## Background
University labs that study how people respond to faces, and science centres that show such work, need an expressive robot head for a table. It follows a visitor, speaks and shows feeling. The customer's PC does vision and speech. The maker is a small model and instrument workshop with one fitter.

## Goals
- 17 driven axes, the number that the customers' software commands; how they are shared out is open.
- Turn 45° to each side at 100°/s.
- Bow 40° forward from rest while the face still looks at the visitor.
- Tilt 12° toward each shoulder.
- Gaze 40° to each side and 35° up and down, at 400°/s. The eyes converge on a person 0.6 m away, and blink shut.
- Lips that follow speech, and a mouth that widens by 25 mm from pout to smile.
- The voice comes from the robot itself.

## Constraints
- Ten a year. Aim: 9,000 euros each for parts and shop time. No tool that serves one part only may cost more than 1,000 euros.
- Footprint at most 700 mm wide and 550 mm deep; height at most 700 mm in any pose.
- At most 15 kg, carried by one person in loads of at most 10 kg.
- Supply: an outside 24 V, 150 W unit with a 5.5 x 2.1 mm plug. PC links: USB-C and 3.5 mm audio.
- The customer's USB camera stands in front, below the face. It is 80 mm wide and 60 mm high, on a foot 50 mm wide.
- Indoor use. Visitors will touch it: it stays standing under a 25 N push at the crown, and takes no harm when a hand holds the head still.
- One action stops all motion while the PC link stays alive. The head must not drop when power goes.

The designer's answer:

**Sharing out seventeen axes**

I start with the neck. A single pitch joint at its foot would point the face 40° down in a 40° bow. I therefore need a lower pitch that leans and an upper pitch that gives the angle back. With yaw and roll that makes four, which leaves thirteen for the face.

One pair of drives could move both eyes, but a person 0.6 m away needs each eye, 49 mm off centre, to turn in by atan(49/600) = 4.7°. So each eye gets its own pan and tilt: four. One drive per eye for the lids makes two, one per brow two more. The mouth has the last five: four that turn the lip ends and one that sets the width.

**Leaning without falling**

The lower pitch axis is 217 mm above the table. The upper pitch and roll axes cross 75 mm behind it and 173 mm above. In full lean, 45° from rest, that crossing is 69 mm in front of the lower axis. I allow 2.2 kg for head and gimbal, with the centre of mass 50 mm further forward: 2.2 x 9.81 x 0.119 = 2.6 N m, and the neck adds about 0.4.

A 32 mm gear motor of 2 N m straight on the joint could not lift that. Through a 20 to 60 tooth belt it gives 5.5 N m after losses. It also fits: its 82 mm body lies between neck plates 84 mm apart, with its front in the right plate's window, and ends 8 mm short of the left one.

A tension spring of about 110 N balances the weight. It runs from a crank of 36 mm, fixed to the turning base, to an anchor on the neck. It passes over centre some 20° forward of rest, close to where the neck's weight does too. At rest its lever is 16 mm, or 1.7 N m forward; in full lean 20 mm, or 2.2 N m back. About 0.8 N m is left there for a 300:1 drive to hold unpowered. Brakes add cost and wiring, but friction alone is no safe hold near visitors' hands: both pitch motors need power-off brakes that hold the head but slip under a hard push, since 25 N at the crown, 0.39 m above the lower axis, is 9.7 N m and over that drive's peak. Their length, current and price are to be worked out; behind the lower motor the balance spring leaves only 23 mm.

Upper pitch and roll each take a 26 mm motor of 1.3 N m by 20 to 40 teeth, for 2.5 N m. A smaller spring carries part of the face's overhang. Yaw uses the same motor by 20 to 60 teeth, for 3.6 N m. It has only inertia to turn: about 0.06 kg m² brought to 120°/s in 0.1 s takes 1.3 N m. One motor type on three axes helps the price.

The yaw hub is aluminium with a 16 mm bore, so that five cables rise through its axis. It runs in two 6805 bearings whose centres are 17 mm apart. A 25 N push 0.48 m above them plus 3 N m of lean gives 15 / 0.017 = 880 N on each, against a static rating of about 2.6 kN.

Each motor sits on a slide that tensions its belt by up to 3 mm. Rubber-sleeved pins end each neck travel, and an optical switch just before one stop homes the axis.

**Eyes that fill their lids**

The balls are 64 mm and the lids' inner radius is 32.6 mm, so 0.6 mm lies between them. A gimbal ring round the ball can't pass there. I hollow the ball and put a swing frame inside: the frame pans, the ball tilts on its ends, and the tilt servo rides on the frame. Both links join 10 mm cranks in parallelograms, so the eye turns as far as its servo. With 2.53 mm holes on 2.49 mm shoulders, pan play from the two link joints is 2 x 0.04 / 10 rad, or 0.5°.

One servo works both lids. The upper follows it one to one. The lower goes by an 8.5 mm crank on a 26 mm lever. When the upper lid comes down 37°, from 26° above level to 11° below, the lower rises about 16° and meets it.

**A mouth on 8.5 mm centres**

The lips are one silicone moulding on four small cranks. At the buttons the lips are about 17 mm high. Common 12 mm servos would put the shafts 12 mm apart; with 4.6 mm button heads that leaves next to no rubber above and below. Servos 8 mm wide stack at 8.5 mm and leave more than 1 mm. All thirteen face drives are this one digital servo of 0.19 N m rated torque, far cheaper than motors with encoders.

Each side's pair sits in a frame that pivots 68 mm behind the lips. A grooved disc cam moves a pin on each frame between 13.2 and 18.4 mm from its axis. That shifts each lip end by about 16 mm. I estimate 0.08 N m at the cam for the widest smile, still to be tested.

**Shells without moulding tools**

Injection tools for mask, hair and skull are far beyond 1,000 euros each. I print these shells in ABS, then fill, sand and paint them. Hinge caps, speaker pods, eyeballs and ear discs are round, so I turn them from ABS and save sanding. The 468 mm bowl is vacuum formed over one simple tool. Flat metal is laser cut; the small eye frames are milled from aluminium.

**A base that stays down**

The base electronics hang under an acrylic deck, inside the bowl. The deck rests on a clear ring, which is bonded to a floor plate. Acrylic for the floor would be light; 2 mm stainless weighs 3.0 kg, just where weight helps. Its two arms carry the speakers, which face the visitor from outside the ring. The camera is taped to the deck's front.

Acrylic grows more than aluminium: over the 224 mm screw radius and 20 K, 224 x 20 x 46e-6 = 0.2 mm. So the chassis holds the deck by six slender fingers that give.

**Power, leads and stopping**

The neck motors are rated at 75 W together, the servos draw up to 13 x 0.6 x 6 = 47 W, and the logic 10 W. That is 132 W, or 75 + 57 / 0.9 = 138 W with conversion losses. Peaks decide the bridges' current limits. At 0.94 A, and 1.36 A for the lower pitch, the neck could draw 24 x (3 x 0.94 + 1.36) = 100 W, and the sum of 163 W would be over the supply's 150 W. So I set 0.64 A and 0.94 A: 24 x (3 x 0.64 + 0.94) = 69 W. With 57 / 0.9 = 63 W for servos and logic that makes 132 W, and leaves 18 W for the brakes and the input diode. It costs about a third of the peak torque: 3.7 N m remain in yaw, 5.9 in lower pitch and 2.5 in upper pitch and roll, which still covers the rated torque. The latching stop button cuts the rail of all 17 drives; the controller is fed ahead of it. The stop lead uses the outer ways of a three-way plug, so that it can't be exchanged with the supply's two-way one.

**Assembly and service**

I build deck and yaw first, then the neck aside, then the roll frame. The face is a unit: it hangs on two dowels while four screws go in through holes in the rear cheek plate. The bowl closes after the trial run. Magnets place the hinge caps. From magnets alone a child could pull a cap off and reach the lower pitch drive, so two sunken screws, one into each neck cover, hold each cap.

**Check**

- Axes: met, 17.
- Turn: met, 55° each way; 120°/s rated.
- Bow: met, 45°, with 45° of upper pitch to bring the face back.
- Tilt: met upright, 15° each way. Missed in a deep nod, where the hair and chin near the neck leave about 6°. The controller narrows the roll; no stop does. I must ask the buyer whether 6° will do there; more means cutting back chin and hair.
- Gaze: met, 45° and 40°, and each eye converges alone. The servo's 83 rpm is 498°/s; speed under load is to be tested. Two weak spots: at 35° down the lower lid hides about half the pupil even when it is fully open, and from about 25° of pan a pivot hole shows in the eye's corner. Both stay open: the lower lid must open about 10° further, by a change to its edge and crank, and that hole and the screwdriver's hole above it, which shows at the widest pan, need plugs.
- Blink: the edges meet on paper; to be tested with real play.
- Mouth: met, about 32 mm of width change. Lip movement with speech is to be tested.
- Voice: two 2 W speakers; loudness to be tested.
- Footprint: met, 632 mm wide and about 500 deep with the speaker leads.
- Height: met, about 606 mm at rest and 625 at the tallest pose.
- Mass: met, 12.5 kg of 15 kg estimated without the brakes, and it may come out a kilogram heavier. The stand, about 4.7 kg, lifts off, so the robot is 8 to 9 kg, which leaves 1 kg for the brakes in a 10 kg load.
- Supply and PC links: met by the panel's sockets: 5.5 x 2.1 mm, USB-C and 3.5 mm audio. The power margin is to be tested: with every drive at its current limit 18 W are left, and the brakes and the input diode together must keep within them.
- Camera: met; its 50 mm foot has its place on the deck, about 20 mm inside the edge.
- Push: the weakest case is a backward push with the neck leaned back: 123 N x 163 mm / 583 mm = 34 N. To be tested.
- Held head: the bridges limit current. With all four at 0.94 A and 1.36 A in 45 °C air I estimate 138 °C at the chips against 150 °C allowed. The limits set leave at most (0.94 / 1.36)² = 0.48 of that heat, so 45 + 0.48 x 93 = 90 °C; to be tested.
- Stop: met for the drives, as the button cuts all 17 and leaves the controller fed; that the neck then keeps still hangs on the brakes. No drop: not met until both pitch motors have their brakes, and then to be tested. Whether the roll needs one too, with most of the head above its axis, is to be worked out.
- Tool limit and price: not costed; parts, shop time, the bowl's tool and the lips' mould must be priced before release. Printed shells, one servo type and a shared neck motor serve them.

One more weak spot is belt pull at peak torque, which a held head brings. At 1.36 A the lower pitch would give 8.5 / 0.0286 = 297 N on a gearhead rated for 300 N, before pretension, and at 0.94 A the 26 mm motors would see up to 194 N against 180 N. At the limits set it is 5.9 / 0.0286 = 206 N and 2.5 / 0.0191 = 131 N, which leaves 94 N and 49 N for pretension. The 25 N push would bring 9.7 / 0.0286 = 339 N if the drive didn't yield, so the lower brake must slip before belt pull and pretension reach 300 N, and the upper one before they reach 180 N. The 9 mm belt's own rating is still to be compared with these pulls. Gearhead life still needs a test.

**Next**

The model below still lacks the brakes, the wider opening of the lower lids and the eyeballs' plugs.

1. Work out their length, current and price, and fit them; no release before.
2. Test a held head at the current limits set; this too holds up release.
3. Ask the buyer about the tilt; release waits for the answer, since a no changes the shells.
4. Change the lower lids' edge and crank, and plug the eyeballs' holes.
5. Price parts, shop time, the bowl's tool and the lips' mould before release.

design.py (build123d, millimetres) builds the pieces and their assembly, and ends with product, the parts list, where each made piece names the folder of its shop programs. Part 1 of 4:

FILE: design.py
"""An expressive robot head with 17 driven axes, on its bowl and clear stand."""

import math
from functools import cache
from itertools import accumulate

from build123d import *


# ---------------------------------------------------------------- Skeleton and pose
DECK_Z = 160                     # top of the deck
LOW_Z = 217                      # lower pitch axis
TOP = (75, 173)                  # upper pitch and roll cross here, behind and above the lower axis
YAW, LIFT, TILT = -11, 10, -1
YAW_RANGE, LOW_RANGE, TOP_RANGE, ROLL_RANGE = (-44, 66), (-15, 45), (-45, 15), (-14, 16)    # in a nod the controller narrows the roll

# ---------------------------------------------------------------- Shop standards
PITCH = {2: 0.4, 2.5: 0.45, 3: 0.5, 4: 0.7, 5: 0.8}
CLEAR = {2: 2.4, 2.5: 2.9, 3: 3.4, 4: 4.5}
SUNK = {3: 6.8, 4: 9.1}                                          # countersinks for ISO 10642
ACROSS = {3: 5.5, 4: 7}                                          # hexagons, by thread
BEARINGS = {6805: (25, 37, 7), 6802: (15, 24, 5), 6800: (10, 19, 5)}
SLIP, PRESS = 0.02, 0.02                                         # off a shaft that a hub slides on; interference of a pressed pin, bush or 6805 ring
MAGNET_HOLE, MAGNET_L, MAGNET_PROUD = 6.1, 3, 1.5                # the fixed magnet of a pair stands proud, and so places the cover
RING_FIT, PIN_FIT = 0.01, 0.03                                   # interference of the small bearings' rings (k5, M7); of the balance pins

# ---------------------------------------------------------------- Stand and base
FOOT_H, FOOT_R, ARM_FOOT = 3, 215, (275, -104)       # rubber feet
FLOOR_R, FLOOR_T = 242, 2
FLOOR_Z = FOOT_H + FLOOR_T
ARM_REACH, ARM_W = 292, 40
RING_R, RING_T = 240, 5
DECK_KEYS, DECK_KEY = [60, 120], (3, 10)  # two pins in the ring's notches take the yaw drive's reaction: angles; diameter, length
POD, POD_R, POD_TILT = (275, -92, 53), 41, 15
POD_MOUTH, DRIVER_D, DRIVER_SEAT = 54, 43, 25
POD_FOOT, POD_SCREWS = (30, 28, 10), [(-8, 0), (8, 0)]
POD_THROAT, POD_CHAMBER, POD_LEAD = 37, (52, -26, 22), 4         # the chamber's diameter, floor and roof; the hole for the lead
DECK_R, DECK_T = 245, 8
UNDER_DECK = DECK_Z - DECK_T
RIM_R, DECK_SCREWS = 224, (0, 54, 126, 180, 234, 306)
SPARE_HOLES = (45, 63, 81, 99, 117, 135, 225, 243, 261, 279, 297, 315)
BOWL_R, BOWL_CENTRE, BOWL_Z, BOWL_T = 250, 240, 22, 2.75       # 4 mm sheet, thinned by forming
BOWL_RIM = UNDER_DECK - 0.5
BOWL_POSTS = [(x, y) for x in (-80, 80) for y in (-50, 50)]
CHASSIS_R, CHASSIS_T = 128, 6
CHASSIS_Z = UNDER_DECK - CHASSIS_T
FINGER_W, FINGER_ANGLE = 4, 12            # each deck screw holds a finger that gives as the acrylic grows
CAMERA = (-8, -204)
LAMP = (-44, -196)
PANEL, PANEL_SIZE, PANEL_T = (-10, 160), (200, 62), 2            # behind the neck
PANEL_SCREWS = [(x, y) for x in (-94, 94) for y in (-25, 25)]
# By what they serve: piece, thread, place. The stop button stands alone, a hand's breadth from the plugs
FITTINGS = {"supply": ("Supply jack", 12, (-76, 11)), "controller": ("USB socket", 12, (-52, 11)), "camera": ("USB socket", 12, (-28, 11)),
            "left speaker": ("Audio socket", 8, (-76, -12)), "right speaker": ("Audio socket", 8, (-52, -12)), "line in": ("Audio socket", 8, (-28, -12)),
            "stop": ("Stop button", 16, (72, 0))}
BOARD_T = 1.6
BASE_BOARD, BASE_BOARD_Y = (110, 80), -78
BASE_BOARD_HOLES = [(x, y) for x in (-50, 50) for y in (-35, 35)]
BASE_PLUGS = {"yaw": (-33, 33), "lower pitch": (-11, 33), "upper pitch": (11, 33), "roll": (33, 33), "supply": (-48, 14), "stop": (-48, -2),
              "head": (49, 18.5), "right speaker": (-36, -35), "left speaker": (-24, -35), "line in": (4, -35), "lamp": (38, -35)}
BASE_USB = (54, -6, 4.5)                  # the controller's own socket

# ---------------------------------------------------------------- Neck drives
BELT_W, BELT_T, TOOTH = 9, 1.2, 3                                # GT3, 3 mm pitch
PULLEY_L, PULLEY_GAP, PULLEY_SCREW = 18, 3, 15
PINION, BIG_WHEEL, SMALL_WHEEL = 20, 60, 40                      # teeth
LONG_SPAN, ELBOW_SPAN, ROLL_SPAN = 72.5, 97, 59.2                # belts of 270, 285 and 210
MOTORS = {26: (66, 19, 10), 32: (82, 26, 14)}                    # by diameter: length, bolt circle, pilot
MOTOR_SHAFT, MOTOR_FLAT, MOTOR_REACH = 6, 2.5, PULLEY_GAP + PULLEY_L
SLIDE_T, SLIDE_TRAVEL = 2.5, 3                                   # each motor sits on a slide that tensions its belt
SLIDE_SCREWS = {26: [(-13, -19), (20, 0), (-13, 19)], 32: [(-15, -21), (23, 0), (-15, 21)]}      # clear of belt and pulley; x points away from the wheel
KEYS = {10: (3, 14, 1.8), 15: (5, 16, 3), 25: (4, 18, 2.5)}      # DIN 6885, by shaft: width, length, depth of the seat; the hollow hub's is a small one
STOP_PIN, BUFFER_D, BUFFER_L = 5, 8, 5
LOW_STOP_SLOT, TOP_STOP_SLOT = 9, 8.5                            # either buffer meets its slot's end within a degree past the range
SWITCH_T, SWITCH_HOLES = 5, [(-12, -4), (-12, 4)]                # an optical home switch just before one stop of each axis
YAW_FLAG, FLAG_ARM_T, ROLL_FLAG_X = (43, 77), 6, 24              # radius, and angle from the hub's key

# Yaw
HUB_D, HUB_Z, HUB_T, POST_D, HUB_BORE = 66, 161, 8, 36, 16
HUB_PILOT, HUB_BOLTS = 20, 14
WRAP_Z, WRAP_R, WRAP_D, WRAP_PORT, WRAP_PORT_D = 189, 23, 10, 180, 12
CLIP_ANGLES, CLIP_Z, CLIP_T = (11, 169), 176, 1.2
HOUSING_D, HOUSING_L, HOUSING_FLANGE, HOUSING_BOLTS = 46, 24, (70, 5), 29
YAW_SHOULDER = 28.5
YAW_STOP_R, STOP_POST_D, STOP_STEM, YAW_BUFFER_D = 44, 16, 8, 14             # under the chassis
YAW_POSTS, YAW_POST_L = [(-30, 62), (30, 62), (0, 102)], 45
YAW_MOTOR_Z = CHASSIS_Z - YAW_POST_L - SLIDE_T
YAW_PULLEY_Z = YAW_MOTOR_Z + PULLEY_GAP
NUT_T = 9

# Neck
DRUM_R, NECK_HALF, COVER = 53, 73, 3
ELBOW, ELBOW_R, TOP_R = (84, 72), 44, 28
FRONT_SLOPE, FRONT_L = 33, 85                                    # its front runs straight from the drum to behind the chin
THROAT_R = 22                                                    # and turns up there
NOTCH_W, NOTCH_FRONT, NOTCH_BACK = 77, (180, -11), (-45, 22)     # the way that it is cut, and its edge
NOTCH_WALL, NOTCH_TOP, NOTCH_ROOM = 2.4, -7, 12                  # its side walls: thickness, top, radius round the trunnion
CAP_R, CAP_H, CAP_ROUND = DRUM_R - 0.5, 36, 28                   # a round shoulder that runs into a flatter crown
CAP_BORE, CAP_FLOOR_D, CAP_WALL, CAP_MAGNET_Y = 82, 25, 3, 45.5
CAP_SCREW, CAP_SEAT, CAP_BOSS = (44, -15), 4, (8, 10)            # a screw into each neck cover keeps children out: place, its head's height over the rim; the cover's boss
CAP_VENTS, VENT_W = [(-15, 14, 36), (-5, 0, 38), (5, 0, 38), (15, 14, 36)], 1.5
PLATE_X, PLATE_T = 42, 6
PLATE_OUT = PLATE_X + PLATE_T
JOURNAL_END = PLATE_OUT + PULLEY_GAP + PULLEY_L - 0.5
TRUNNION_D, TRUNNION_FLAT = 44, 15
GIMBAL_D, GIMBAL_FLAT, ROLL_D = 30, 12, 12
ROLL_PIN_L, ROLL_PIN_TOP = 55, 44
LOW_BELT_ANGLE, TOP_BELT_ANGLE = 25, -80
NECK_SPACERS = [(-22, 31), (104, 52), (62, 64)]
FRONT_POSTS, REAR_POSTS, COVER_POST_L = [(-37, 14), (61, 134)], [(25, -30), (103, 128)], 20
CRANK_T, CROSS_PINS = 8, {6802: (4, 26), 6800: (3, 22)}          # the spring pin through each crank
SPRING_X, ANCHOR_L, ANCHOR_D, ROPE, WIRE_L = -63.5, 14, 5, 1, 16
WIRE_EYE, HOOK_SEAT = 2.8, 3.8           # the bight and the groove that a spring hooks in
PIN_HEAD, HOOK_ARC = 5.8, 200            # either spring's hook passes over the head, and the rope through the hook's gap
LOW_CRANK, LOW_ANCHOR = (36, 58), (111, 88)                      # radius and angle; where the wire is fast
TOP_CRANK, TOP_ANCHOR = (18, -62), (71, 93)
LOW_SPRING, TOP_SPRING = (2, 12), (1.4, 9)                       # wire, outside

# ---------------------------------------------------------------- Head frame, about TOP
CHEEK_Y, CHEEK_T, BULKHEAD_T = 34, 6, 3
CHEEK_OUT = CHEEK_Y + CHEEK_T
BULKHEAD_Y = -CHEEK_OUT - BULKHEAD_T      # its front face
HEAD_SPACERS = [(-19, 38), (19, 38), (-14, 75), (14, 75)]        # the lower two are the roll's stops
FACE_SCREWS, DRIVER_WAY = [(-26, 28), (26, 28), (-26, 66), (26, 66)], 7.5    # the whole face comes off by these, through the rear cheek
FACE_PINS, FACE_PIN_HOLE = [(-25, 50), (25, 50)], 4.03           # it hangs on these meanwhile, by a hole and a slot
GUARD_SCREWS, GUARD_T, GUARD_H, GUARD_GAP = [(-6, 28), (6, 28)], 2, 24.5, 5.5     # the roll belt's guard stands over the slide's screws
MASK_POSTS, SKULL_POST_L = [(-96, 5), (96, 5), (-78, 105), (78, 105)], 100
HAIR_POSTS = [(-42, 157), (42, 157)]
FACE_BOARD, FACE_BOARD_Z, BOARD_POST_L = (96, 52), 122, 10
FACE_BOARD_HOLES = [(x, y) for x in (-43, 43) for y in (-21, 21)]
SERVO_PLUGS = [(5.8 * (k - 6), -20) for k in range(13)]
FACE_PLUG = (43, 4.5)

# Servo, with the shaft on z and the top of the lugs at z = 0
SERVO_L, SERVO_W, SERVO_MID, SERVO_TAIL, SERVO_TOP = 23, 8, 5, 12, 4.5
LUG_T, LUG_HOLES = 1.5, (-9, 19)
SPLINE_D, SPLINE_ROOT, SPLINE_TEETH, SPLINE_L = 4, 3.5, 15, 1.8
HORN_Z, HORN_T, HORN_HEAD = 5.5, 2, (5, 1)                       # the head of its screw: diameter, height
HORN_TOP = HORN_Z + HORN_T
LINK_T, LINK_W, LINK_HOLE, SHOULDER = 2, 5.5, 2.53, 2.5          # reamed holes on shoulder screws, so that the gaze has little play

# Eye, about the ball's centre
EYE_X, EYE_Y, EYE_Z = 49, -106, 39
BALL_R, IRIS_D, PUPIL_D = 32, 28, 10
IRIS_SEAT, IRIS_SEAT_D, PUPIL_SEAT_D = 26.5, 28.25, 10.2
BALL_BACK, BALL_POCKETS, POCKET_ROUND = 3.5, [(27.5, 11), (22, 19.5)], 4.2   # its cheeks reach so far behind the centre; radius and depth of its hollow
TILT_LUG, DRIVER_HOLE = (5, 6), 4.6                              # the lug for the tilt link: thickness, and its end over the centre
EYE_CRANK, SWING_HALF, SWING_T = 10, 24.5, 7
BALL_PIVOT, LID_PIVOT = (3, 10, 3.6), (2.5, 8, 3)                # ISO 2342: diameter, length, thread; their holes are reamed
END_PLAY, LID_INSERT = 0.2, 3.47                                 # of ball and lids on their pivots; the hole for a knurled insert of 3.5
EYE_BUSH, EYE_SHIM = (4, 5.5, 4), (4, 8, 0.5)                    # ISO 3547 and DIN 988
PAN_Y, TILT_AT, TILT_ANGLE = 43, (18, 7.5), 108
POST_Z, POST_T, EYE_BACK = -13.4, 3, BULKHEAD_Y - EYE_Y
YOKE_X, YOKE_T, YOKE_BAR = 38.1, 8, 6
YOKE_SCREWS, POST_SCREWS = (-14, 28), (-4.5, 4.5)
POST_PINS, POST_PIN_D = (-10, 10), 2.5                           # two dowels centre the ball in its lids
LID_IN, LID_OUT, LID_HUB, LEVER_X = 32.6, 34.6, 4, 35.5
UPPER_LID, LOWER_LID = (26, 98), (-27, -80)                      # edges, up from straight ahead
LID_SERVO_Y, UPPER_LEVER, LOWER_LEVER, LOWER_CRANK, ROD_KNEE = 44, 16, 26, 8.5, (35, -10)

# Brows
BROW_PIVOT, BROW_CRANK, BROW_ANGLE, BROW_SWING = (53, 86), 24, 132, 20
BROW_LINE, BROW_W, BROW_Y, BROW_T = [(38.5, 104.5), (56, 107.5), (75, 104.5)], 11, -125, 6
BROW_POST_D, BROW_BOSS, BROW_BLADE = 3, (7, 2.5), (2, 7)         # boss: diameter, length; the post's end in it: thickness, length
BROW_FOOT, BROW_THREAD, BROW_GRIP = (6, 4.8), 3, 0.03            # the post's foot on the horn, and its M2's depth; the socket's interference
BRACKET_X, BRACKET_POST_L, BRACKET_T = 22, 50, 3

# Mouth, about its middle height
MOUTH_Z, LIP_X, LIP_PITCH, LIP_Y, LIP_T = -50, 28, 8.5, -118, 9
LIP_OUTLINE = [(0, 13), (6, 13.5), (13, 11.3), (24, 8.3), (33, 5), (35.5, 0), (33, -5.5), (25, -8.8), (14, -13), (6, -17.5), (0, -18.5)]
LIP_GAP = [(0, 2.2, -5.2), (6, 1.4, -3.9), (12, 0.6, -1.7), (20, 0.5, -0.7), (29, 0.5, -0.5)]      # from the middle out: the upper lip's edge, the lower one's
LIP_WALL, LIP_HOLLOW = 1.3, 20           # each lip is a shell, open at the back as far out as this
LIP_CRANK, LIP_ARM_T, LIP_SHAFT_D, LIP_TIP_D = 4, 2, 3, 2
LIP_SOCKET, LIP_FLAT, LIP_FLOAT, SOCKET_PLAY = 7, 1.1, 0.2, 0.06     # a shaft floats in its block and on its servo's spline
LIP_BUTTON, LIP_PEG = ((2.4, 3), (4.6, 2)), (1.9, 2.6)           # neck and head; each is diameter and length
LIP_GRIP = 0.2                           # the silicone's stretch over them
FRAME_PIVOT, FRAME_H, FRAME_T = (20, -50), 21, 2
WALL_Y, WALL_TAB = -76, 8
LIP_BLOCKS, BLOCK_SCREW = [(LIP_X, -97), (38, -52)], 5
CAM_Y, CAM_R, CAM_T, CAM_Z, CAM_SCREW = -72, 23, 6, 15, 7
CAM_PIN_X, CAM_RANGE, CAM_RADII, GROOVE = 17, (-80, 28), (13.2, 18.4), (3.15, 4)
SUPPORT_SCREWS = [(-9, -2), (9, -2)]

# ---------------------------------------------------------------- Head shells
SHELL, RIM_ROUND = 2.4, 0.8
# Rows: height, half width, front, widest line
MASK_ROWS = [(-100, 22, -68, -36, 0), (-95, 40, -83, -36, 12), (-88, 56, -94, -36, 22), (-80, 71, -102, -36, 30), (-68, 87, -109, -35, 38),
             (-50, 100, -113, -32, 45), (-24, 109.5, -119, -28, 55), (5, 115, -123, -24, 65), (40, 117, -125, -22, 70), (70, 114.5, -125, -22, 70),
             (90, 110.5, -124, -23, 65), (110, 104.5, -121.5, -26, 60), (130, 96.5, -117, -31, 50), (155, 82, -107, -39, 30)]
HAIR_ROWS = [(-76, 125, -48, -2, 98), (-66, 120.5, -51, -5, 95), (-48, 118, -60, -10, 97), (-24, 121, -84, -18, 102), (5, 124, -120, -22, 109),
             (40, 123.5, -128.5, -22, 112), (70, 122, -128.5, -22, 109), (90, 119, -127.5, -23, 103), (110, 113, -125, -26, 94), (130, 104.5, -120.5, -31, 81),
             (150, 92, -113, -39, 63), (170, 74, -104, -47, 39), (185, 56, -96, -54, 15), (195, 40, -89.5, -59, -6), (202, 25, -82.5, -63, -27),
             (206, 13, -75.5, -65, -45), (207.5, 4, -69, -66, -60)]
FULL_FRONT, FULL_BACK = 2.2, 2.7             # 2 is an ellipse, 3 is full
HEM_Z, SEAM_Y, SEAM_GAP = -73, 12, 0.3
SEAM_LAND, SEAM_CHAMFER = 1.8, 1             # the hair's edge there
# The hair's front edge is a broad bevel that rises from the mask to a crest, and swells forward round each ear.
# Its ribs lie level up to the temple, then fan over the crown: height, angle; y of the bevel's foot and of its crest; the crest's lift over the rows
HAIR_RIBS = [(-73, 0, -42, -19, 0), (-58, 0, -39, -20, 0), (-34, 0, -37, -23, 0), (-12, 0, -37, -26, 0.5), (-3, 0, -40, -29, 0.5), (6, 0, -50, -35, 1),
             (17, 0, -61, -45, 1.5), (31, 0, -69, -54, 2.5), (44, 0, -71, -57, 3), (57, 0, -69, -55, 3), (70, 0, -64, -49, 2), (82, 0, -55, -41, 1.5),
             (88, 3, -51, -37, 1), (88, 10, -57, -39, 0.5), (88, 18, -69, -45, 0.5), (88, 27, -83, -59, 0), (88, 39, -98.5, -83, 0), (88, 55, -108.5, -101, 0),
             (88, 72, -112.5, -108.5, 0), (88, 90, -113.5, -110, 0)]
HAIR_GAP, HAIR_NOSE, HAIR_SOLE, CREST_ROUND = 0.4, 1.3, 6, 4     # off the mask; the bevel's foot is so thick, and lies on so long a sole
MASK_EDGE = [(-150, -110), (-36, -110), (-36, 120), (-150, 168)]     # its rear edge and its top under the hair, seen from the side
JAW, JAW_SLOPE = (0, -36, -65), 34           # the jaw's edge falls from here to the chin
NAPE = [(0, 22), (25, 22), (50, 22), (70, 21), (81, 13), (88, -2), (99, -22), (106, -48), (111, -73)]     # arch for the neck
NOSE_Z, NOSE_Y, NOSE_LEAN = -7, -128.5, 7.5
NOSE_LINE = [(0, 0), (1.2, 4.2), (4, 9), (6.3, 15), (9, 26)]     # depth from the tip, radius
EAR_Y, EAR_Z, EAR_X, EAR_D, EAR_T, EAR_ROUND, EAR_SCREW_Y = -23, 43, 122, 62, 7, 3, -44
EAR_SEAT, EAR_PAD, EAR_BOSS_X = EAR_D + 0.6, (64, 5), 106                    # the disc's seat, the pad behind it, and the mask's boss that this is screwed to
EAR_DISH, EAR_PORT, EAR_MAGNET_Z = (48, 0.6), 2, 16
EYE_OPENING, LID_ROOM, EYE_HOLE, EYE_FLARE = 57, 35.4, 37.5, [(-88, 74), (-130, 99)]
# Rings of an eye surround: depth from the ball's centre; reach inward, up, outward and down; height of the outer tip
SURROUND_RINGS = [(-25.5, 31, 31, 32, 31, 0), (-24, 35.5, 36, 38, 35.5, 1), (-20, 39.5, 41, 44, 40, 3), (-13, 42, 45.5, 49, 43.5, 6),
                  (-4, 43, 47, 52, 44.5, 9), (8, 43, 47.5, 54, 45, 12), (17, 43, 47, 54.5, 44.5, 14), (26, 43, 45, 52, 42.5, 16), (42, 43, 41, 43, 39, 17)]
SURROUND_STEP, SURROUND_LEDGE = 4.5, 2.6     # on the outer side the bulge ends so far short of a flat rim, which is so thick
SPIGOT_L, SPIGOT_PLAY = 2, 0.2           # it is centred by a spigot in the mask's eye hole
LENS_Z, LENS_BOARD_Y, LENS_SCREWS = 169, -76, [(x, z) for x in (-14, 14) for z in (-14, 14)]

X, Y, Z = Vector(1, 0, 0), Vector(0, 1, 0), Vector(0, 0, 1)
UP, DOWN = (Align.CENTER, Align.CENTER, Align.MIN), (Align.CENTER, Align.CENTER, Align.MAX)
LIP_ZS = (LIP_PITCH / 2, -LIP_PITCH / 2)


# ================================================================ Features
def polar(radius, angle, centre=(0, 0)):
    return (centre[0] + radius * math.cos(math.radians(angle)), centre[1] + radius * math.sin(math.radians(angle)))


def heading(a, b):
    return math.degrees(math.atan2(b[1] - a[1], b[0] - a[0]))


def square(radius, centre=(0, 0), turn=0):
    return [polar(radius, turn + angle, centre) for angle in (45, 135, 225, 315)]


def spot(at, z=Z, x=None):
    """A place whose z points that way."""
    return Plane(at, x or (Y if abs(z.X) > 0.9 else X), z).location


def level(points, z):
    return [(x, y, z) for x, y in points]


def rod(points, d, length, way=Z, mode=Mode.ADD):
    """A cylinder from each point, along way."""
    with Locations(*[spot(p, way) for p in points]):
        Cylinder(d / 2, length, align=UP, mode=mode)


def drill(points, d, depth, way=-Z):
    rod(points, d, depth, way, Mode.SUBTRACT)


def tap(points, d, depth, way=-Z):
    """Blind threads; the drill goes three pitches further."""
    drill(points, d, depth, way)
    drill(points, d - PITCH[d], depth + 3 * PITCH[d], way)


def pin_hole(points, d, depth, way=-Z):
    """Blind and reamed for a pressed dowel; it ends in the drill's point."""
    drill(points, d - PRESS, depth, way)
    with Locations(*[spot(Vector(p) + way * depth, way) for p in points]):
        Cone(d / 2 - 0.1, 0, 0.3 * (d - 0.2), align=UP, mode=Mode.SUBTRACT)


def countersink(points, d, depth, way=-Z):
    drill(points, CLEAR[d], depth, way)
    with Locations(*[spot(p, way) for p in points]):
        Cone(SUNK[d] / 2, CLEAR[d] / 2, (SUNK[d] - CLEAR[d]) / 2, align=UP, mode=Mode.SUBTRACT)


def circles(points, d, mode=Mode.SUBTRACT):
    with Locations(*points):
        Circle(d / 2, mode=mode)


def arc_slot(points, width, mode=Mode.SUBTRACT):
    SlotArc(Edge.make_three_point_arc(*points), width, mode=mode)


def swept(radius, start, end, centre=(0, 0)):
    return [polar(radius, angle, centre) for angle in (start, (start + end) / 2, end)]


def slide_screws(size, at=(0, 0), angle=0):
    return [tuple((Pos(*at) * Rot(0, 0, angle) * Pos(screw)).position)[:2] for screw in SLIDE_SCREWS[size]]


def motor_window(size, at, angle):
    """The way for a motor, and the threads for its slide."""
    with Locations(at):
        SlotCenterToCenter(SLIDE_TRAVEL, size + 1, rotation=angle, mode=Mode.SUBTRACT)
    circles(slide_screws(size, at, angle), 4)


def key_floor(shaft):
    return shaft / 2 - KEYS[shaft][2]


def key_top(shaft):
    return key_floor(shaft) + KEYS[shaft][0]


def keyway(shaft, start, end, way):
    """A key's seat along z, on that side of the shaft; its ends are round."""
    with BuildSketch(Plane(way * key_floor(shaft) + Z * (start + end) / 2, Z, way)) as seat:
        SlotOverall(end - start, KEYS[shaft][0])
    extrude(seat.sketch, KEYS[shaft][0], mode=Mode.SUBTRACT)


def open_keyway(shaft, end, way):
    """It runs out at the shaft's end."""
    width, length, _ = KEYS[shaft]
    keyway(shaft, end - length, end + width, way)


def hub_keyway(shaft, play=0):
    """In a sketch, on +x."""
    Rectangle(key_top(shaft) + 0.3, KEYS[shaft][0] + play, align=(Align.MIN, Align.CENTER), mode=Mode.SUBTRACT)


def spline_outline(play=0):
    """The corners of a servo's output spline."""
    return [polar((d + play) / 2, (k + share) * 360 / SPLINE_TEETH) for k in range(SPLINE_TEETH) for d, share in ((SPLINE_D, 0), (SPLINE_ROOT, 0.5))]


def servo_pocket(at, angle=0):
    """The pocket and the two M2 threads for a servo whose shaft stands at this point."""
    with Locations(Pos(*at) * Rot(0, 0, angle)):
        with Locations((SERVO_MID, 0)):
            RectangleRounded(SERVO_L + 0.4, SERVO_W + 0.4, 2, mode=Mode.SUBTRACT)
        circles([(x, 0) for x in LUG_HOLES], 2)


def wrapped(rounds):
    """The face inside a band that runs counter-clockwise round these circles (centre, radius); a hollow curve has a negative radius."""
    pairs = list(zip(rounds, rounds[1:] + rounds[:1]))
    normals = [heading(a, b) - math.degrees(math.acos((ra - rb) / math.dist(a, b))) for (a, ra), (b, rb) in pairs]
    edges = []
    for k, ((centre, r), (following, next_r)) in enumerate(pairs):
        start, end = normals[k - 1], normals[k]
        sweep = (end - start) % 360 if r > 0 else -((start - end) % 360)
        edges.append(Edge.make_three_point_arc(*swept(r, start, start + sweep, centre)))
        edges.append(Edge.make_line(polar(r, end, centre), polar(next_r, end, following)))
    return Face(Wire(edges))


def turned(profile):
    """Revolves an outline of (diameter, z) about the z axis."""
    with BuildSketch(Plane.XZ) as section:
        Polygon(*[(d / 2, z) for d, z in profile], align=None)
    revolve(section.sketch, Axis.Z)


def eased(rows, count):
    """Rows at even steps, on curves that pass through the given ones and never overshoot them."""
    steps = [math.hypot(b[0] - a[0], max(abs(v - u) for u, v in zip(a[1:], b[1:]))) for a, b in zip(rows, rows[1:])]
    rates = [[(v - u) / h for u, v in zip(a, b)] for a, b, h in zip(rows, rows[1:], steps)]
    slopes = [rates[0], *([2 * p * q / (p + q) if p * q > 0 else 0 for p, q in zip(a, b)] for a, b in zip(rates, rates[1:])), rates[-1]]
    out = []
    for i in range(count):
        s, k = i * sum(steps) / (count - 1), 0
        while k < len(steps) - 1 and s > steps[k]:
            s, k = s - steps[k], k + 1
        t, h = s / steps[k], steps[k]
        out.append([(1 + 2 * t) * (1 - t) ** 2 * a + t * (1 - t) ** 2 * h * p + t * t * (3 - 2 * t) * b + t * t * (t - 1) * h * q
                    for a, b, p, q in zip(rows[k], rows[k + 1], slopes[k], slopes[k + 1])])
    return out


def loop(points):
    return Wire([Edge.make_spline(points, periodic=True, parameters=list(range(len(points) + 1)))])


def switch_place(radius, angle, way=1, centre=(0, 0)):
    """A home switch at the end of a flag's arc; the flag arrives counter-clockwise (1) or clockwise (-1)."""
    return Pos(*polar(radius, angle, centre)) * Rot(0, 0, angle - way * 90)


def switch_holes(*places):
    return [tuple((place * Pos(hole)).position)[:2] for place in places for hole in SWITCH_HOLES]


YAW_SWITCH = switch_place(YAW_FLAG[0], YAW_FLAG[1] + 90 + YAW + YAW_RANGE[1])
LOW_SWITCH = switch_place(LOW_CRANK[0], LOW_CRANK[1] - LOW_RANGE[0])
TOP_SWITCH = switch_place(TOP_CRANK[0], TOP_CRANK[1] + TOP_RANGE[0], -1, TOP)
ROLL_SWITCH = switch_place(ROLL_FLAG_X, TILT + ROLL_RANGE[1])
THROAT = polar(FRONT_L, FRONT_SLOPE, polar(DRUM_R + THROAT_R, FRONT_SLOPE + 90))
LOW_MOTOR, TOP_MOTOR = polar(LONG_SPAN, LOW_BELT_ANGLE), polar(ELBOW_SPAN, TOP_BELT_ANGLE, TOP)
LOW_PIN, TOP_PIN = polar(*LOW_CRANK), polar(*TOP_CRANK, TOP)
BROW_PIN = polar(BROW_CRANK, BROW_ANGLE, BROW_PIVOT)
TILT_PIN = polar(EYE_CRANK, TILT_ANGLE)
TILT_HORN_PIN = polar(EYE_CRANK, TILT_ANGLE, TILT_AT)


# ================================================================ Stand and base
def make_floor():
    with BuildPart() as floor:
        with BuildSketch() as outline:
            Circle(FLOOR_R)
            with Locations((0, POD[1])):
                RectangleRounded(2 * ARM_REACH, ARM_W, 3)
            fillet([v for v in outline.vertices() if abs(math.hypot(v.X, v.Y) - FLOOR_R) < 0.01 and POD[1] < v.Y < -10], 15)
            circles([(side * POD[0] + x, POD[1] + y) for side in (-1, 1) for x, y in POD_SCREWS], CLEAR[3])
        extrude(amount=FLOOR_T)
    return floor.part


KEY_POINTS = [polar(RING_R - RING_T / 2, angle) for angle in DECK_KEYS]
RING_NOTCH = (DECK_KEY[0] + 0.8, DECK_KEY[1] / 2 + 0.5)


def make_ring():
    with BuildPart() as ring:
        Cylinder(RING_R, UNDER_DECK - FLOOR_Z, align=UP)
        Cylinder(RING_R - RING_T, UNDER_DECK - FLOOR_Z, align=UP, mode=Mode.SUBTRACT)
        with Locations(*[Rot(0, 0, angle) * Pos(RING_R, 0, UNDER_DECK - FLOOR_Z) for angle in DECK_KEYS]):
            Box(3 * RING_T, *RING_NOTCH, align=DOWN, mode=Mode.SUBTRACT)
    return ring.part


POD_WAY, POD_FLAT = Vector(0, *polar(1, 180 - POD_TILT)), POD[2] - FLOOR_Z - POD_FOOT[2]


def make_pod():
    """A speaker's ball, about its centre; it sounds along z, and stands on a slanted flat."""
    mouth, (chamber, floor, roof) = math.sqrt(POD_R ** 2 - POD_MOUTH ** 2 / 4), POD_CHAMBER
    flat = Rot(POD_TILT, 0, 0) * spot(-Y * POD_FLAT, Y)
    with BuildPart() as pod:
        Sphere(POD_R)
        drill([(0, 0, mouth)], 2 * POD_R, POD_R, Z)
        with Locations((0, 0, DRIVER_SEAT)):
            Cone(DRIVER_D / 2 + 0.2, POD_MOUTH / 2, mouth - DRIVER_SEAT, align=UP, mode=Mode.SUBTRACT)
        drill([(0, 0, DRIVER_SEAT)], POD_THROAT, DRIVER_SEAT - roof)
        drill([(0, 0, roof)], chamber, roof - floor)
        drill([(0, 0, floor)], POD_LEAD, POD_R)          # the lead goes through before it is soldered on
        with Locations(flat):
            Cylinder(POD_R, POD_R, align=DOWN, mode=Mode.SUBTRACT)
            with Locations(*POD_SCREWS):
                Cylinder(1.2, 9, align=UP, mode=Mode.SUBTRACT)
    return pod.part


def make_pod_foot():
    with BuildPart() as foot:
        with BuildSketch():
            RectangleRounded(*POD_FOOT[:2], 3)
            circles(POD_SCREWS, CLEAR[3])
        extrude(amount=POD_FOOT[2])
    return foot.part


def on_panel(*points):
    return [(PANEL[0] + x, PANEL[1] + y) for x, y in points]


def make_deck():
    with BuildPart() as deck:
        with BuildSketch():
            Circle(DECK_R)
            Circle(YAW_SHOULDER / 2 + 1, mode=Mode.SUBTRACT)
            with Locations(*on_panel((FITTINGS["controller"][2][0], 0))):
                RectangleRounded(76, 48, 6, mode=Mode.SUBTRACT)
            circles(on_panel(FITTINGS["stop"][2]), 32)
            circles([LAMP], 8)
            circles([polar(RIM_R, a) for a in SPARE_HOLES], 3.5)
            circles(on_panel(*PANEL_SCREWS), 3)
        extrude(amount=DECK_T)
        countersink(level([polar(RIM_R, a) for a in DECK_SCREWS], DECK_T), 4, DECK_T)
        drill(level(KEY_POINTS, 0), DECK_KEY[0] + 0.1, DECK_KEY[1] / 2, Z)
    return deck.part


def bowl_body(wall=0, rim=BOWL_RIM):
    """The bowl's outside, or with a wall its inside, up to that height."""
    with BuildPart() as body:
        with BuildSketch(Plane.XZ) as section:
            with Locations((0, BOWL_CENTRE)):
                Circle(BOWL_R - wall)
            with Locations((0, BOWL_Z + wall)):
                Rectangle(BOWL_R + 1, rim - BOWL_Z - wall, align=Align.MIN, mode=Mode.INTERSECT)
            fillet([v for v in section.vertices() if v.X > 1 and v.Y < BOWL_Z + wall + 1], 40 - wall)
        revolve(axis=Axis.Z)
    return body.part


def make_bowl():
    with BuildPart() as bowl:
        add(bowl_body())
        add(bowl_body(BOWL_T), mode=Mode.SUBTRACT)
        drill(level(BOWL_POSTS, BOWL_Z), CLEAR[4], BOWL_T, Z)
    return bowl.part


def make_chassis():
    with BuildPart() as chassis:
        with BuildSketch():
            Circle(CHASSIS_R)
            for angle, way in zip(DECK_SCREWS, (-1, -1, 1, 1, -1, 1)):
                arm = angle + way * FINGER_ANGLE
                add(wrapped([(polar(CHASSIS_R - 30, arm), 18), (polar(RIM_R - 3, arm), 7)]))
                arc_slot(swept(RIM_R, angle, arm), FINGER_W, Mode.ADD)
                circles([polar(RIM_R - 1, angle)], 10, Mode.ADD)
            circles([(0, 0)], HOUSING_D + 0.3)
            circles([(-78, 0), (78, 0), (0, BASE_BOARD_Y)], 62)
            circles([(-58, 88), (58, 88)], 30)
            circles([polar(RIM_R, a) for a in DECK_SCREWS] + square(HOUSING_BOLTS) + YAW_POSTS, 4)
            circles([(x, BASE_BOARD_Y + y) for x, y in BASE_BOARD_HOLES], 3)
            circles(switch_holes(YAW_SWITCH), 2)
        extrude(amount=CHASSIS_T)
        countersink(level([*BOWL_POSTS, (0, YAW_STOP_R)], CHASSIS_T), 4, CHASSIS_T)
    return chassis.part


def make_panel():
    with BuildPart() as panel:
        with BuildSketch():
            RectangleRounded(*PANEL_SIZE, 6)
            circles(PANEL_SCREWS, CLEAR[3])
            for _, d, at in FITTINGS.values():
                circles([at], d + 0.2)
        extrude(amount=PANEL_T)
    return panel.part


def make_spacer(d, length, thread):
    with BuildPart() as spacer:
        Cylinder(d / 2, length, align=UP)
        chamfer(spacer.edges().filter_by(GeomType.CIRCLE), 0.5)
        tap([(0, 0, 0)], thread, 3 * thread, Z)
        tap([(0, 0, length)], thread, 3 * thread)
    return spacer.part


def make_bowl_post():
    return make_spacer(10, CHASSIS_Z - BOWL_Z - BOWL_T, 4)


def make_board(size, holes):
    with BuildPart() as board:
        with BuildSketch():
            RectangleRounded(*size, 3)
            circles(holes, 3.2)
        extrude(amount=BOARD_T)
    return board.part


def make_base_board():
    return make_board(BASE_BOARD, BASE_BOARD_HOLES)


def make_face_board():
    return make_board(FACE_BOARD, FACE_BOARD_HOLES)


# ================================================================ Yaw
def make_yaw_housing():
    """Its top is z = 0; the two seats take 6805 bearings."""
    seat, width = BEARINGS[6805][1] - PRESS, BEARINGS[6805][2]
    flange, under = HOUSING_FLANGE[0], -CHASSIS_T - HOUSING_FLANGE[1]
    with BuildPart() as housing:
        turned([(seat + 1, 0), (HOUSING_D - 1, 0), (HOUSING_D, -0.5), (HOUSING_D, -CHASSIS_T), (flange, -CHASSIS_T), (flange, under), (HOUSING_D, under),
                (HOUSING_D, 0.5 - HOUSING_L), (HOUSING_D - 1, -HOUSING_L), (seat + 1, -HOUSING_L), (seat, 0.5 - HOUSING_L), (seat, width - HOUSING_L),
                (seat - 4, width - HOUSING_L), (seat - 4, -width), (seat, -width), (seat, -0.5)])
        drill(level(square(HOUSING_BOLTS), -CHASSIS_T), CLEAR[4], HOUSING_FLANGE[1])
    return housing.part


HUB_TOP, HUB_END = LOW_Z - TRUNNION_FLAT, YAW_PULLEY_Z - NUT_T - 1
FLAG_ARM_Z = YAW_PULLEY_Z + PULLEY_L
YAW_KEY_TOP = FLAG_ARM_Z + FLAG_ARM_T - 0.2
YAW_KEYWAY = (YAW_KEY_TOP - KEYS[25][1] - KEYS[25][0] / 2, YAW_KEY_TOP + KEYS[25][0] / 2)


def make_yaw_hub():
    """In the base's heights. The inner rings slide on (h6), and a lock nut on its M25 x 1.5 thread clamps them with sleeves, flag arm and pulley; one key clocks the last two."""
    d, relief = BEARINGS[6805][0], YAW_PULLEY_Z + 0.5
    with BuildPart() as hub:
        turned([(HUB_BORE + 1, HUB_END), (d - 2, HUB_END), (d, HUB_END + 1), (d, relief), (d - 2.4, relief), (d - 2.4, relief + 3), (d, relief + 3),
                (d, UNDER_DECK), (YAW_SHOULDER, UNDER_DECK), (YAW_SHOULDER, HUB_Z), (HUB_D, HUB_Z), (HUB_D, HUB_Z + HUB_T - 0.5), (HUB_D - 1, HUB_Z + HUB_T),
                (POST_D, HUB_Z + HUB_T), (POST_D, HUB_TOP), (HUB_PILOT - SLIP, HUB_TOP), (HUB_PILOT - SLIP, HUB_TOP + 1.5), (HUB_PILOT - SLIP - 1, HUB_TOP + 2),
                (HUB_BORE, HUB_TOP + 2), (HUB_BORE, HUB_END + 0.5)])
        tap(level(square(HUB_BOLTS), HUB_TOP), 4, 11)
        keyway(d, *YAW_KEYWAY, Y)
        drill([(0, POST_D / 2, WRAP_PORT)], WRAP_PORT_D, POST_D / 2, -Y)       # the way out to the wrap
        for angle in CLIP_ANGLES:
            tap([(*polar(POST_D / 2, angle), CLIP_Z)], 3, 6, -Vector(*polar(1, angle)))
    return hub.part


SLEEVE_L, RING_SPACER_L = UNDER_DECK - HOUSING_L - FLAG_ARM_Z - FLAG_ARM_T, HOUSING_L - 2 * BEARINGS[6805][2]


def make_yaw_sleeve(length):
    """One lies under the lower bearing, one between the two inner rings."""
    with BuildPart() as sleeve:
        Cylinder(YAW_SHOULDER / 2, length, align=UP)
        drill([(0, 0, length)], BEARINGS[6805][0] + 0.1, length)
    return sleeve.part


def make_flag_arm():
    """Keyed on the hub. The ends of its slot are the yaw's stops; it carries the pin that the home switch sees."""
    start, end = (-YAW - angle for angle in YAW_RANGE[::-1])
    with BuildPart() as arm:
        with BuildSketch():
            arc_slot(swept(YAW_STOP_R, start, YAW_FLAG[1] - 8), YAW_BUFFER_D + 13, Mode.ADD)
            for angle in (start, end):
                add(wrapped([((0, 0), 19), (polar(YAW_STOP_R, angle), 11)]))
            arc_slot(swept(YAW_STOP_R, start, end), YAW_BUFFER_D + 1)
            circles([(0, 0)], BEARINGS[6805][0] + 0.15)
            hub_keyway(BEARINGS[6805][0], 0.1)
            circles([polar(*YAW_FLAG)], 4 - PRESS)
        extrude(amount=FLAG_ARM_T)
    return arm.part


STOP_POST_L = CHASSIS_Z - FLAG_ARM_Z - FLAG_ARM_T - 0.5


def make_stop_post():
    """It hangs from z = 0; its stem carries the yaw's buffer."""
    end = FLAG_ARM_Z - CHASSIS_Z
    with BuildPart() as post:
        turned([(0, end), (STOP_STEM - 1, end), (STOP_STEM, end + 0.5), (STOP_STEM, -STOP_POST_L), (STOP_POST_D, -STOP_POST_L), (STOP_POST_D, -0.3), (STOP_POST_D - 0.6, 0), (0, 0)])
        tap([(0, 0, 0)], 4, 12)
    return post.part


YAW_SLIDE_SCREWS = [(y - LONG_SPAN, -x) for x, y in (YAW_POSTS[1], YAW_POSTS[2], YAW_POSTS[0])]


def make_slide(size, screws):
    """The gearhead is screwed to its underside; its own screws lie in slots along the belt, where a driver reaches them with the belt on."""
    with BuildPart() as slide:
        with BuildSketch():
            add(wrapped([(at, 7) for at in screws]))
            Circle(size / 2 + 3.5)
            with Locations(*screws):
                SlotCenterToCenter(SLIDE_TRAVEL, CLEAR[4], mode=Mode.SUBTRACT)
            circles([(0, 0)], MOTORS[size][2] + 0.2)
        extrude(amount=SLIDE_T)
        countersink(level(square(MOTORS[size][1] / 2), SLIDE_T), 3, SLIDE_T)
    return slide.part


def make_wrap_clip():
    """It hooks over the conduit; its tab lies on the hub's post, toward +x."""
    with BuildPart() as clip:
        with BuildSketch(Plane.XZ.rotated((0, 0, -9))):
            circles([(WRAP_R, WRAP_Z)], WRAP_D + 2 * CLIP_T, Mode.ADD)
            with Locations((POST_D / 2, CLIP_Z - 4)):
                Rectangle(CLIP_T + 0.3, WRAP_Z - CLIP_Z + 1, align=Align.MIN)
            circles([(WRAP_R, WRAP_Z)], WRAP_D - 0.08)
            Polygon((0, CLIP_Z), (POST_D / 2, CLIP_Z), (POST_D / 2, WRAP_Z - 3), (WRAP_R, WRAP_Z), (POST_D / 2, WRAP_Z + 8), (0, WRAP_Z + 8), align=None, mode=Mode.SUBTRACT)
        revolve(axis=Axis.Z, revolution_arc=18)
        drill([(POST_D / 2 + CLIP_T, 0, CLIP_Z)], 6.5, 1, X)
        drill([(0, 0, CLIP_Z)], 3.2, POST_D, X)
    return clip.part


# ================================================================ Neck
def journal(bearing, shoulder, end):
    """The seat of an inner ring from its shoulder, and the slimmer end that a pulley or crank slides on."""
    d, _, width = BEARINGS[bearing]
    return [(d + RING_FIT, shoulder), (d + RING_FIT, shoulder + width), (d - SLIP, shoulder + width + 0.5), (d - SLIP, end - 0.5), (d - SLIP - 1, end), (0, end)]


def cross_profile(barrel, half, bearing):
    """A cross shaft from its middle out to one end: barrel, arm, the shoulder for the inner ring, and journal."""
    shoulder = BEARINGS[bearing][0] + 2.5
    return [(barrel, half - 1), (barrel - 2, half), (20, half), (20, PLATE_X - 2), (shoulder, PLATE_X - 2), (shoulder, PLATE_X), *journal(bearing, PLATE_X, JOURNAL_END)]


CRANK_X = -PLATE_OUT - 0.5 - CRANK_T / 2
ROLL_END = CHEEK_OUT + PULLEY_GAP + PULLEY_L - 0.5

def make_trunnion():
    """Along z; it sits on the hub with its -y flat."""
    half = cross_profile(TRUNNION_D, 20, 6802)
    with BuildPart() as trunnion:
        turned([(d, -z) for d, z in half[::-1]] + half)
        Box(TRUNNION_D, 2 * TRUNNION_FLAT, 2 * JOURNAL_END, mode=Mode.INTERSECT)
        open_keyway(BEARINGS[6802][0], JOURNAL_END, -Y)
        drill([(-TRUNNION_D / 2, 0, CRANK_X)], CROSS_PINS[6802][0], TRUNNION_D, X)
        drill([(0, -TRUNNION_FLAT, 0)], HUB_PILOT, 2.5, Y)
        drill([(0, -TRUNNION_FLAT, 0)], HUB_BORE, 2 * TRUNNION_FLAT, Y)
        with Locations(spot((0, TRUNNION_FLAT, 0), -Y)):         # no edge for the cables to chafe on
            Cone(HUB_BORE / 2 + 1, HUB_BORE / 2, 1, align=UP, mode=Mode.SUBTRACT)
        drill([(x, -TRUNNION_FLAT, z) for x, z in square(HUB_BOLTS)], CLEAR[4], 2 * TRUNNION_FLAT, Y)
    return trunnion.part


def make_gimbal():
    """Along z; the roll shaft goes in from its -y flat, and the roll's stop pin crosses both. +x is its underside."""
    half = cross_profile(GIMBAL_D, 16, 6800)
    with BuildPart() as gimbal:
        turned([(d, -z) for d, z in half[::-1]] + half)
        split(bisect_by=Plane((0, -GIMBAL_FLAT, 0), z_dir=Y))
        open_keyway(BEARINGS[6800][0], JOURNAL_END, -Y)
        drill([(0, -GIMBAL_D / 2, CRANK_X)], CROSS_PINS[6800][0], GIMBAL_D, Y)
        drill([(0, -GIMBAL_FLAT, 0)], ROLL_D, GIMBAL_D, Y)
        drill([(-GIMBAL_D / 2, 0, 0)], STOP_PIN - PRESS, GIMBAL_D, X)
        pin_hole([(0, 10, ROLL_FLAG_X)], 4, 5.5, -Y)
    return gimbal.part


def make_roll_shaft():
    """Along z, from the front."""
    d, _, width = BEARINGS[6800]
    start, seat = -CHEEK_Y - width, d + RING_FIT
    with BuildPart() as shaft:
        turned([(0, start), (seat - 1, start), (seat, start + 0.5), (seat, -CHEEK_Y), (d + 2.5, -CHEEK_Y), (d + 2.5, 2 - CHEEK_Y), (15, 2 - CHEEK_Y), (15, -GIMBAL_FLAT),
                (ROLL_D - SLIP, -GIMBAL_FLAT), (ROLL_D - SLIP, CHEEK_Y), *journal(6800, CHEEK_Y, ROLL_END)])
        open_keyway(d, ROLL_END, Y)
        drill([(0, ROLL_D / 2, 0)], STOP_PIN, ROLL_D, -Y)
    return shaft.part


def bearing_seat(at, bearing, thickness):
    """A seat from the top of a plate, with a lead-in and a lip that touches the outer ring only."""
    _, seat, width = BEARINGS[bearing]
    drill([(*at, thickness)], seat - 3.5, thickness)
    drill([(*at, thickness)], seat - RING_FIT, width)
    with Locations((*at, thickness)):
        Cone(seat / 2 - 0.1, seat / 2 + 0.3, 0.4, align=DOWN, mode=Mode.SUBTRACT)


def neck_outline(inset):
    return wrapped([((0, 0), DRUM_R - inset), (ELBOW, ELBOW_R - inset), (TOP, TOP_R - inset), (THROAT, -THROAT_R - inset)])


def make_neck_plate(side):
    """Its inner face is on top. The right one (1) carries the motors, the left one the balancers and stops."""
    with BuildPart() as plate:
        with BuildSketch():
            add(neck_outline(6))
            circles(FRONT_POSTS + REAR_POSTS, 3)
            arc_slot(swept(29, 195, 275), 18)
            with Locations((83, 123)):
                SlotCenterToCenter(10, 22, rotation=95, mode=Mode.SUBTRACT)
            if side > 0:
                motor_window(32, LOW_MOTOR, LOW_BELT_ANGLE)
                motor_window(26, TOP_MOTOR, TOP_BELT_ANGLE)
                arc_slot(swept(31, 20, 90), 20)
            else:
                circles([LOW_MOTOR, TOP_MOTOR], 30)
                circles([LOW_ANCHOR, TOP_ANCHOR], 4)
                circles(switch_holes(LOW_SWITCH, TOP_SWITCH), 2)
                arc_slot(swept(LOW_CRANK[0], *(LOW_CRANK[1] - a for a in LOW_RANGE)), LOW_STOP_SLOT)
                arc_slot(swept(TOP_CRANK[0], *(TOP_CRANK[1] + a for a in TOP_RANGE), TOP), TOP_STOP_SLOT)
        extrude(amount=PLATE_T)
        bearing_seat((0, 0), 6802, PLATE_T)
        bearing_seat(TOP, 6800, PLATE_T)
        countersink(level(NECK_SPACERS, 0), 4, PLATE_T, Z)
        if side > 0:
            mirror(about=Plane.YZ, mode=Mode.REPLACE)
    return plate.part


def make_neck_spacer():
    return make_spacer(10, 2 * PLATE_X, 4)


def make_crank(radius, angle, bearing, way):
    """A balancer's crank: its pin lies at that angle from +x, its spring pin along way."""
    d = BEARINGS[bearing][0]
    with BuildPart() as crank:
        with BuildSketch():
            add(wrapped([((0, 0), d / 2 + 6), (polar(radius, angle), 6)]))
            circles([(0, 0)], d)
            circles([polar(radius, angle)], STOP_PIN)
        extrude(amount=CRANK_T)
        drill([Z * CRANK_T / 2 - way * 20], CROSS_PINS[bearing][0], 40, way)
    return crank.part


def make_low_crank():
    return make_crank(*LOW_CRANK, 6802, X)


def make_top_crank():
    return make_crank(TOP_CRANK[0], TOP_CRANK[1] + LIFT + 90, 6800, Y)


PIN_GROOVE = -SPRING_X - PLATE_OUT - 0.5 - CRANK_T


def make_balance_pin():
    """Its shoulder is z = 0. The spring hooks in the groove; the other end carries the stop's buffer and is the home switch's flag."""
    end, low, high = 0.5 - CRANK_T - PLATE_T - SWITCH_T, PIN_GROOVE - 1.075, PIN_GROOVE + 1.075
    under, seat = STOP_PIN - 0.1, STOP_PIN + PIN_FIT
    with BuildPart() as pin:
        turned([(0, end), (3.4, end), (4, end + 0.3), (4, end + SWITCH_T), (under, end + SWITCH_T + 0.45), (under, -CRANK_T), (seat, 0.6 - CRANK_T), (seat, 0), (7, 0), (7, low),
                (HOOK_SEAT, low), (HOOK_SEAT, high), (PIN_HEAD, high), (PIN_HEAD, PIN_GROOVE + 3), (PIN_HEAD - 0.6, PIN_GROOVE + 3.3), (0, PIN_GROOVE + 3.3)])
    return pin.part


def spring_ends(wire, pin, anchor):
    """How far from the anchor the two hooks are."""
    return WIRE_L + (WIRE_EYE - wire) / 2 - 0.1, round(math.dist(pin, anchor) + (HOOK_SEAT + wire) / 2 + 0.05, 1)


def make_spring(wire, outside, pin, anchor):
    """A tension spring, as long as from hook to hook; its coils are drawn as a tube."""
    start, end = spring_ends(wire, pin, anchor)
    length, radius = end - start, (outside - wire) / 2
    with BuildPart() as spring:
        rod([(0, 0, 2 * radius - wire / 2)], outside, length - 4 * radius + wire, Z)
        drill([(0, 0, 0)], outside - 2 * wire, length, Z)
        for z, way in ((radius, 1), (length - radius, -1)):
            with BuildSketch(Plane.XY.offset(z)):
                circles([(radius, 0)], wire - 0.05, Mode.ADD)
            revolve(axis=Axis((0, 0, z), Y * way), revolution_arc=HOOK_ARC)
            rod([(radius, 0, z)], wire - 0.05, radius, Z * way)
        Box(2 * outside, 2 * outside, length, align=UP, mode=Mode.INTERSECT)
    return spring.part


def make_low_spring():
    return make_spring(*LOW_SPRING, LOW_PIN, LOW_ANCHOR)


def make_top_spring():
    return make_spring(*TOP_SPRING, TOP_PIN, TOP_ANCHOR)


@cache
def neck_body(wall=0):
    with BuildPart() as neck:
        with BuildSketch(Plane.YZ):
            add(neck_outline(wall))
        extrude(amount=NECK_HALF - wall, both=True)
        fillet(neck.faces().filter_by(Axis.X).edges(), 4 - wall)
    return neck.part


def make_neck_cover(way):
    """The front (-1) or rear (1) half."""
    posts, inside = FRONT_POSTS if way < 0 else REAR_POSTS, PLATE_OUT + COVER_POST_L
    lean, edge = NOTCH_FRONT if way < 0 else NOTCH_BACK
    seam = [(y + way * SEAM_GAP / 2, z) for y, z in ((0, -60), (0, 0), ELBOW, TOP, (TOP[0], 210))]
    with BuildPart() as cover:
        add(neck_body())
        add(neck_body(COVER), mode=Mode.SUBTRACT)
        with BuildSketch(Plane.YZ):
            Circle(28)                                   # air to the caps' vents
        extrude(amount=NECK_HALF, both=True, mode=Mode.SUBTRACT)
        with BuildSketch(*[Plane.YZ.offset(side * (NOTCH_W + NOTCH_WALL) / 2) for side in (-1, 1)]):       # the notch's side walls
            add(neck_outline(COVER / 2))
            with Locations((0, NOTCH_TOP)):
                Rectangle(300, 300, align=(Align.CENTER, Align.MAX), mode=Mode.INTERSECT)
            circles([(0, 0)], 2 * NOTCH_ROOM)
        extrude(amount=NOTCH_WALL / 2, both=True)
        with BuildSketch(Plane.YZ):
            Polygon(*seam, (way * 150, 210), (way * 150, -60), align=None)
        extrude(amount=NECK_HALF, both=True, mode=Mode.INTERSECT)
        with BuildSketch(Plane((0, 0, 0), X * -way, (0, *polar(1, lean)))):      # notch for the hub
            with Locations((0, edge - 40)):
                RectangleRounded(NOTCH_W, 80, 4)
        extrude(amount=70, mode=Mode.SUBTRACT)
        with BuildSketch(Plane.XZ.offset(-20)):          # notch for the roll joint
            with Locations((0, TOP[1] + (22 if way < 0 else -24))):
                RectangleRounded(68 if way < 0 else 83, 100 if way < 0 else 110, 8)
        extrude(amount=-120, mode=Mode.SUBTRACT)
        for side in (-1, 1):
            rod([(side * inside, y, z) for y, z in posts], 10, NECK_HALF - inside - 1, X * side)
            countersink([(side * NECK_HALF, y, z) for y, z in posts], 3, NECK_HALF - inside, X * -side)
            drill([(side * NECK_HALF, way * CAP_MAGNET_Y, 0)], MAGNET_HOLE, MAGNET_L - MAGNET_PROUD, X * -side)
            boss = [(side * (NECK_HALF - CAP_BOSS[1]), way * CAP_SCREW[0], CAP_SCREW[1])]
            rod(boss, CAP_BOSS[0], CAP_BOSS[1] - 1, X * side)
            drill(boss, 2.4, CAP_BOSS[1], X * side)
    return cover.part


CAP_CROWN = ((CAP_R - CAP_ROUND) ** 2 + CAP_H ** 2 - CAP_ROUND ** 2) / (2 * (CAP_H - CAP_ROUND))      # the radius that meets the shoulder smoothly
CAP_KNEE = polar(CAP_ROUND, heading((0, CAP_H - CAP_CROWN), (CAP_R - CAP_ROUND, 0)), (CAP_R - CAP_ROUND, 0))


def crown_z(radius, under=0):
    """The height of a cap's crown, or of the face so far under it."""
    return CAP_H - CAP_CROWN + math.sqrt((CAP_CROWN - under) ** 2 - radius ** 2)


def make_cap():
    """Its rim is z = 0, and takes a magnet and a screw for each neck cover."""
    floor, wall = ((d / 2, crown_z(d / 2, CAP_WALL)) for d in (CAP_FLOOR_D, CAP_BORE))
    with BuildPart() as cap:
        with BuildSketch(Plane.XZ):
            with BuildLine():
                RadiusArc((0, CAP_H), CAP_KNEE, CAP_CROWN)
                RadiusArc(CAP_KNEE, (CAP_R, 0), CAP_ROUND)
                Polyline((CAP_R, 0), (CAP_BORE / 2, 0), wall)
                RadiusArc(floor, wall, CAP_CROWN - CAP_WALL)
                Polyline(floor, (0, floor[1]), (0, CAP_H))
            make_face()
        revolve(axis=Axis.Z)
        drill([(side * CAP_MAGNET_Y, 0, 0) for side in (-1, 1)], MAGNET_HOLE, MAGNET_L + MAGNET_PROUD, Z)
        drill([(side * CAP_SCREW[0], CAP_SCREW[1], 0) for side in (-1, 1)], CLEAR[3], CAP_SEAT, Z)
        drill([(side * CAP_SCREW[0], CAP_SCREW[1], CAP_SEAT) for side in (-1, 1)], 6.5, CAP_H, Z)
        with BuildSketch():
            for x, low, high in CAP_VENTS:
                with Locations((x, (low + high) / 2)):
                    SlotOverall(high - low, VENT_W, rotation=90)
        extrude(amount=CAP_H + 1, mode=Mode.SUBTRACT)
    return cap.part


# ================================================================ Head frame
def make_cheek(way):
    """Its inner face is on top. The front one (-1) carries the face, the rear one (1) the roll drive."""
    rim = 7 if way > 0 else 5
    half = [((21, 17), 8), (FACE_SCREWS[1], rim), (FACE_SCREWS[3], rim), (HEAD_SPACERS[3], 6)]
    with BuildPart() as cheek:
        with BuildSketch():
            add(wrapped([((0, 0), 14), *half, (slide_screws(26, (0, ROLL_SPAN), 90)[1], 5), *(((-x, z), r) for (x, z), r in half[::-1])]))
            if way > 0:
                circles(FACE_SCREWS, DRIVER_WAY)
                circles(switch_holes(ROLL_SWITCH), 2)
                circles(GUARD_SCREWS, 3)
                motor_window(26, (0, ROLL_SPAN), 90)
            else:
                circles(FACE_SCREWS, CLEAR[3])
                circles(FACE_PINS, 4 - PRESS)
                with Locations((0, 46)):
                    SlotOverall(56, 22, rotation=90, mode=Mode.SUBTRACT)
        extrude(amount=CHEEK_T)
        bearing_seat((0, 0), 6800, CHEEK_T)
        countersink(level(HEAD_SPACERS, 0), 3, CHEEK_T, Z)
    return cheek.part


def make_guard():
    """A hood over the roll's belt and pulleys. Its two legs stand on the rear cheek, at z = 0, between the belt's strands."""
    hood = lambda more: wrapped([((0, 0), tip_radius(SMALL_WHEEL) + 3 + more), ((0, ROLL_SPAN), tip_radius(PINION) + 5 + more)])
    with BuildPart() as guard:
        with BuildSketch(Plane.XY.offset(GUARD_GAP)):
            add(hood(GUARD_T))
        extrude(amount=GUARD_H - GUARD_GAP)
        chamfer(guard.edges().group_by(Axis.Z)[-1], 1)
        with BuildSketch():
            add(hood(0))
        extrude(amount=GUARD_H - GUARD_T, mode=Mode.SUBTRACT)
        rod(level(GUARD_SCREWS, 0), 8, GUARD_H)
        drill(level(GUARD_SCREWS, GUARD_H), CLEAR[3], GUARD_H)
    return guard.part


def make_head_spacer():
    return make_spacer(8, 2 * CHEEK_Y, 3)
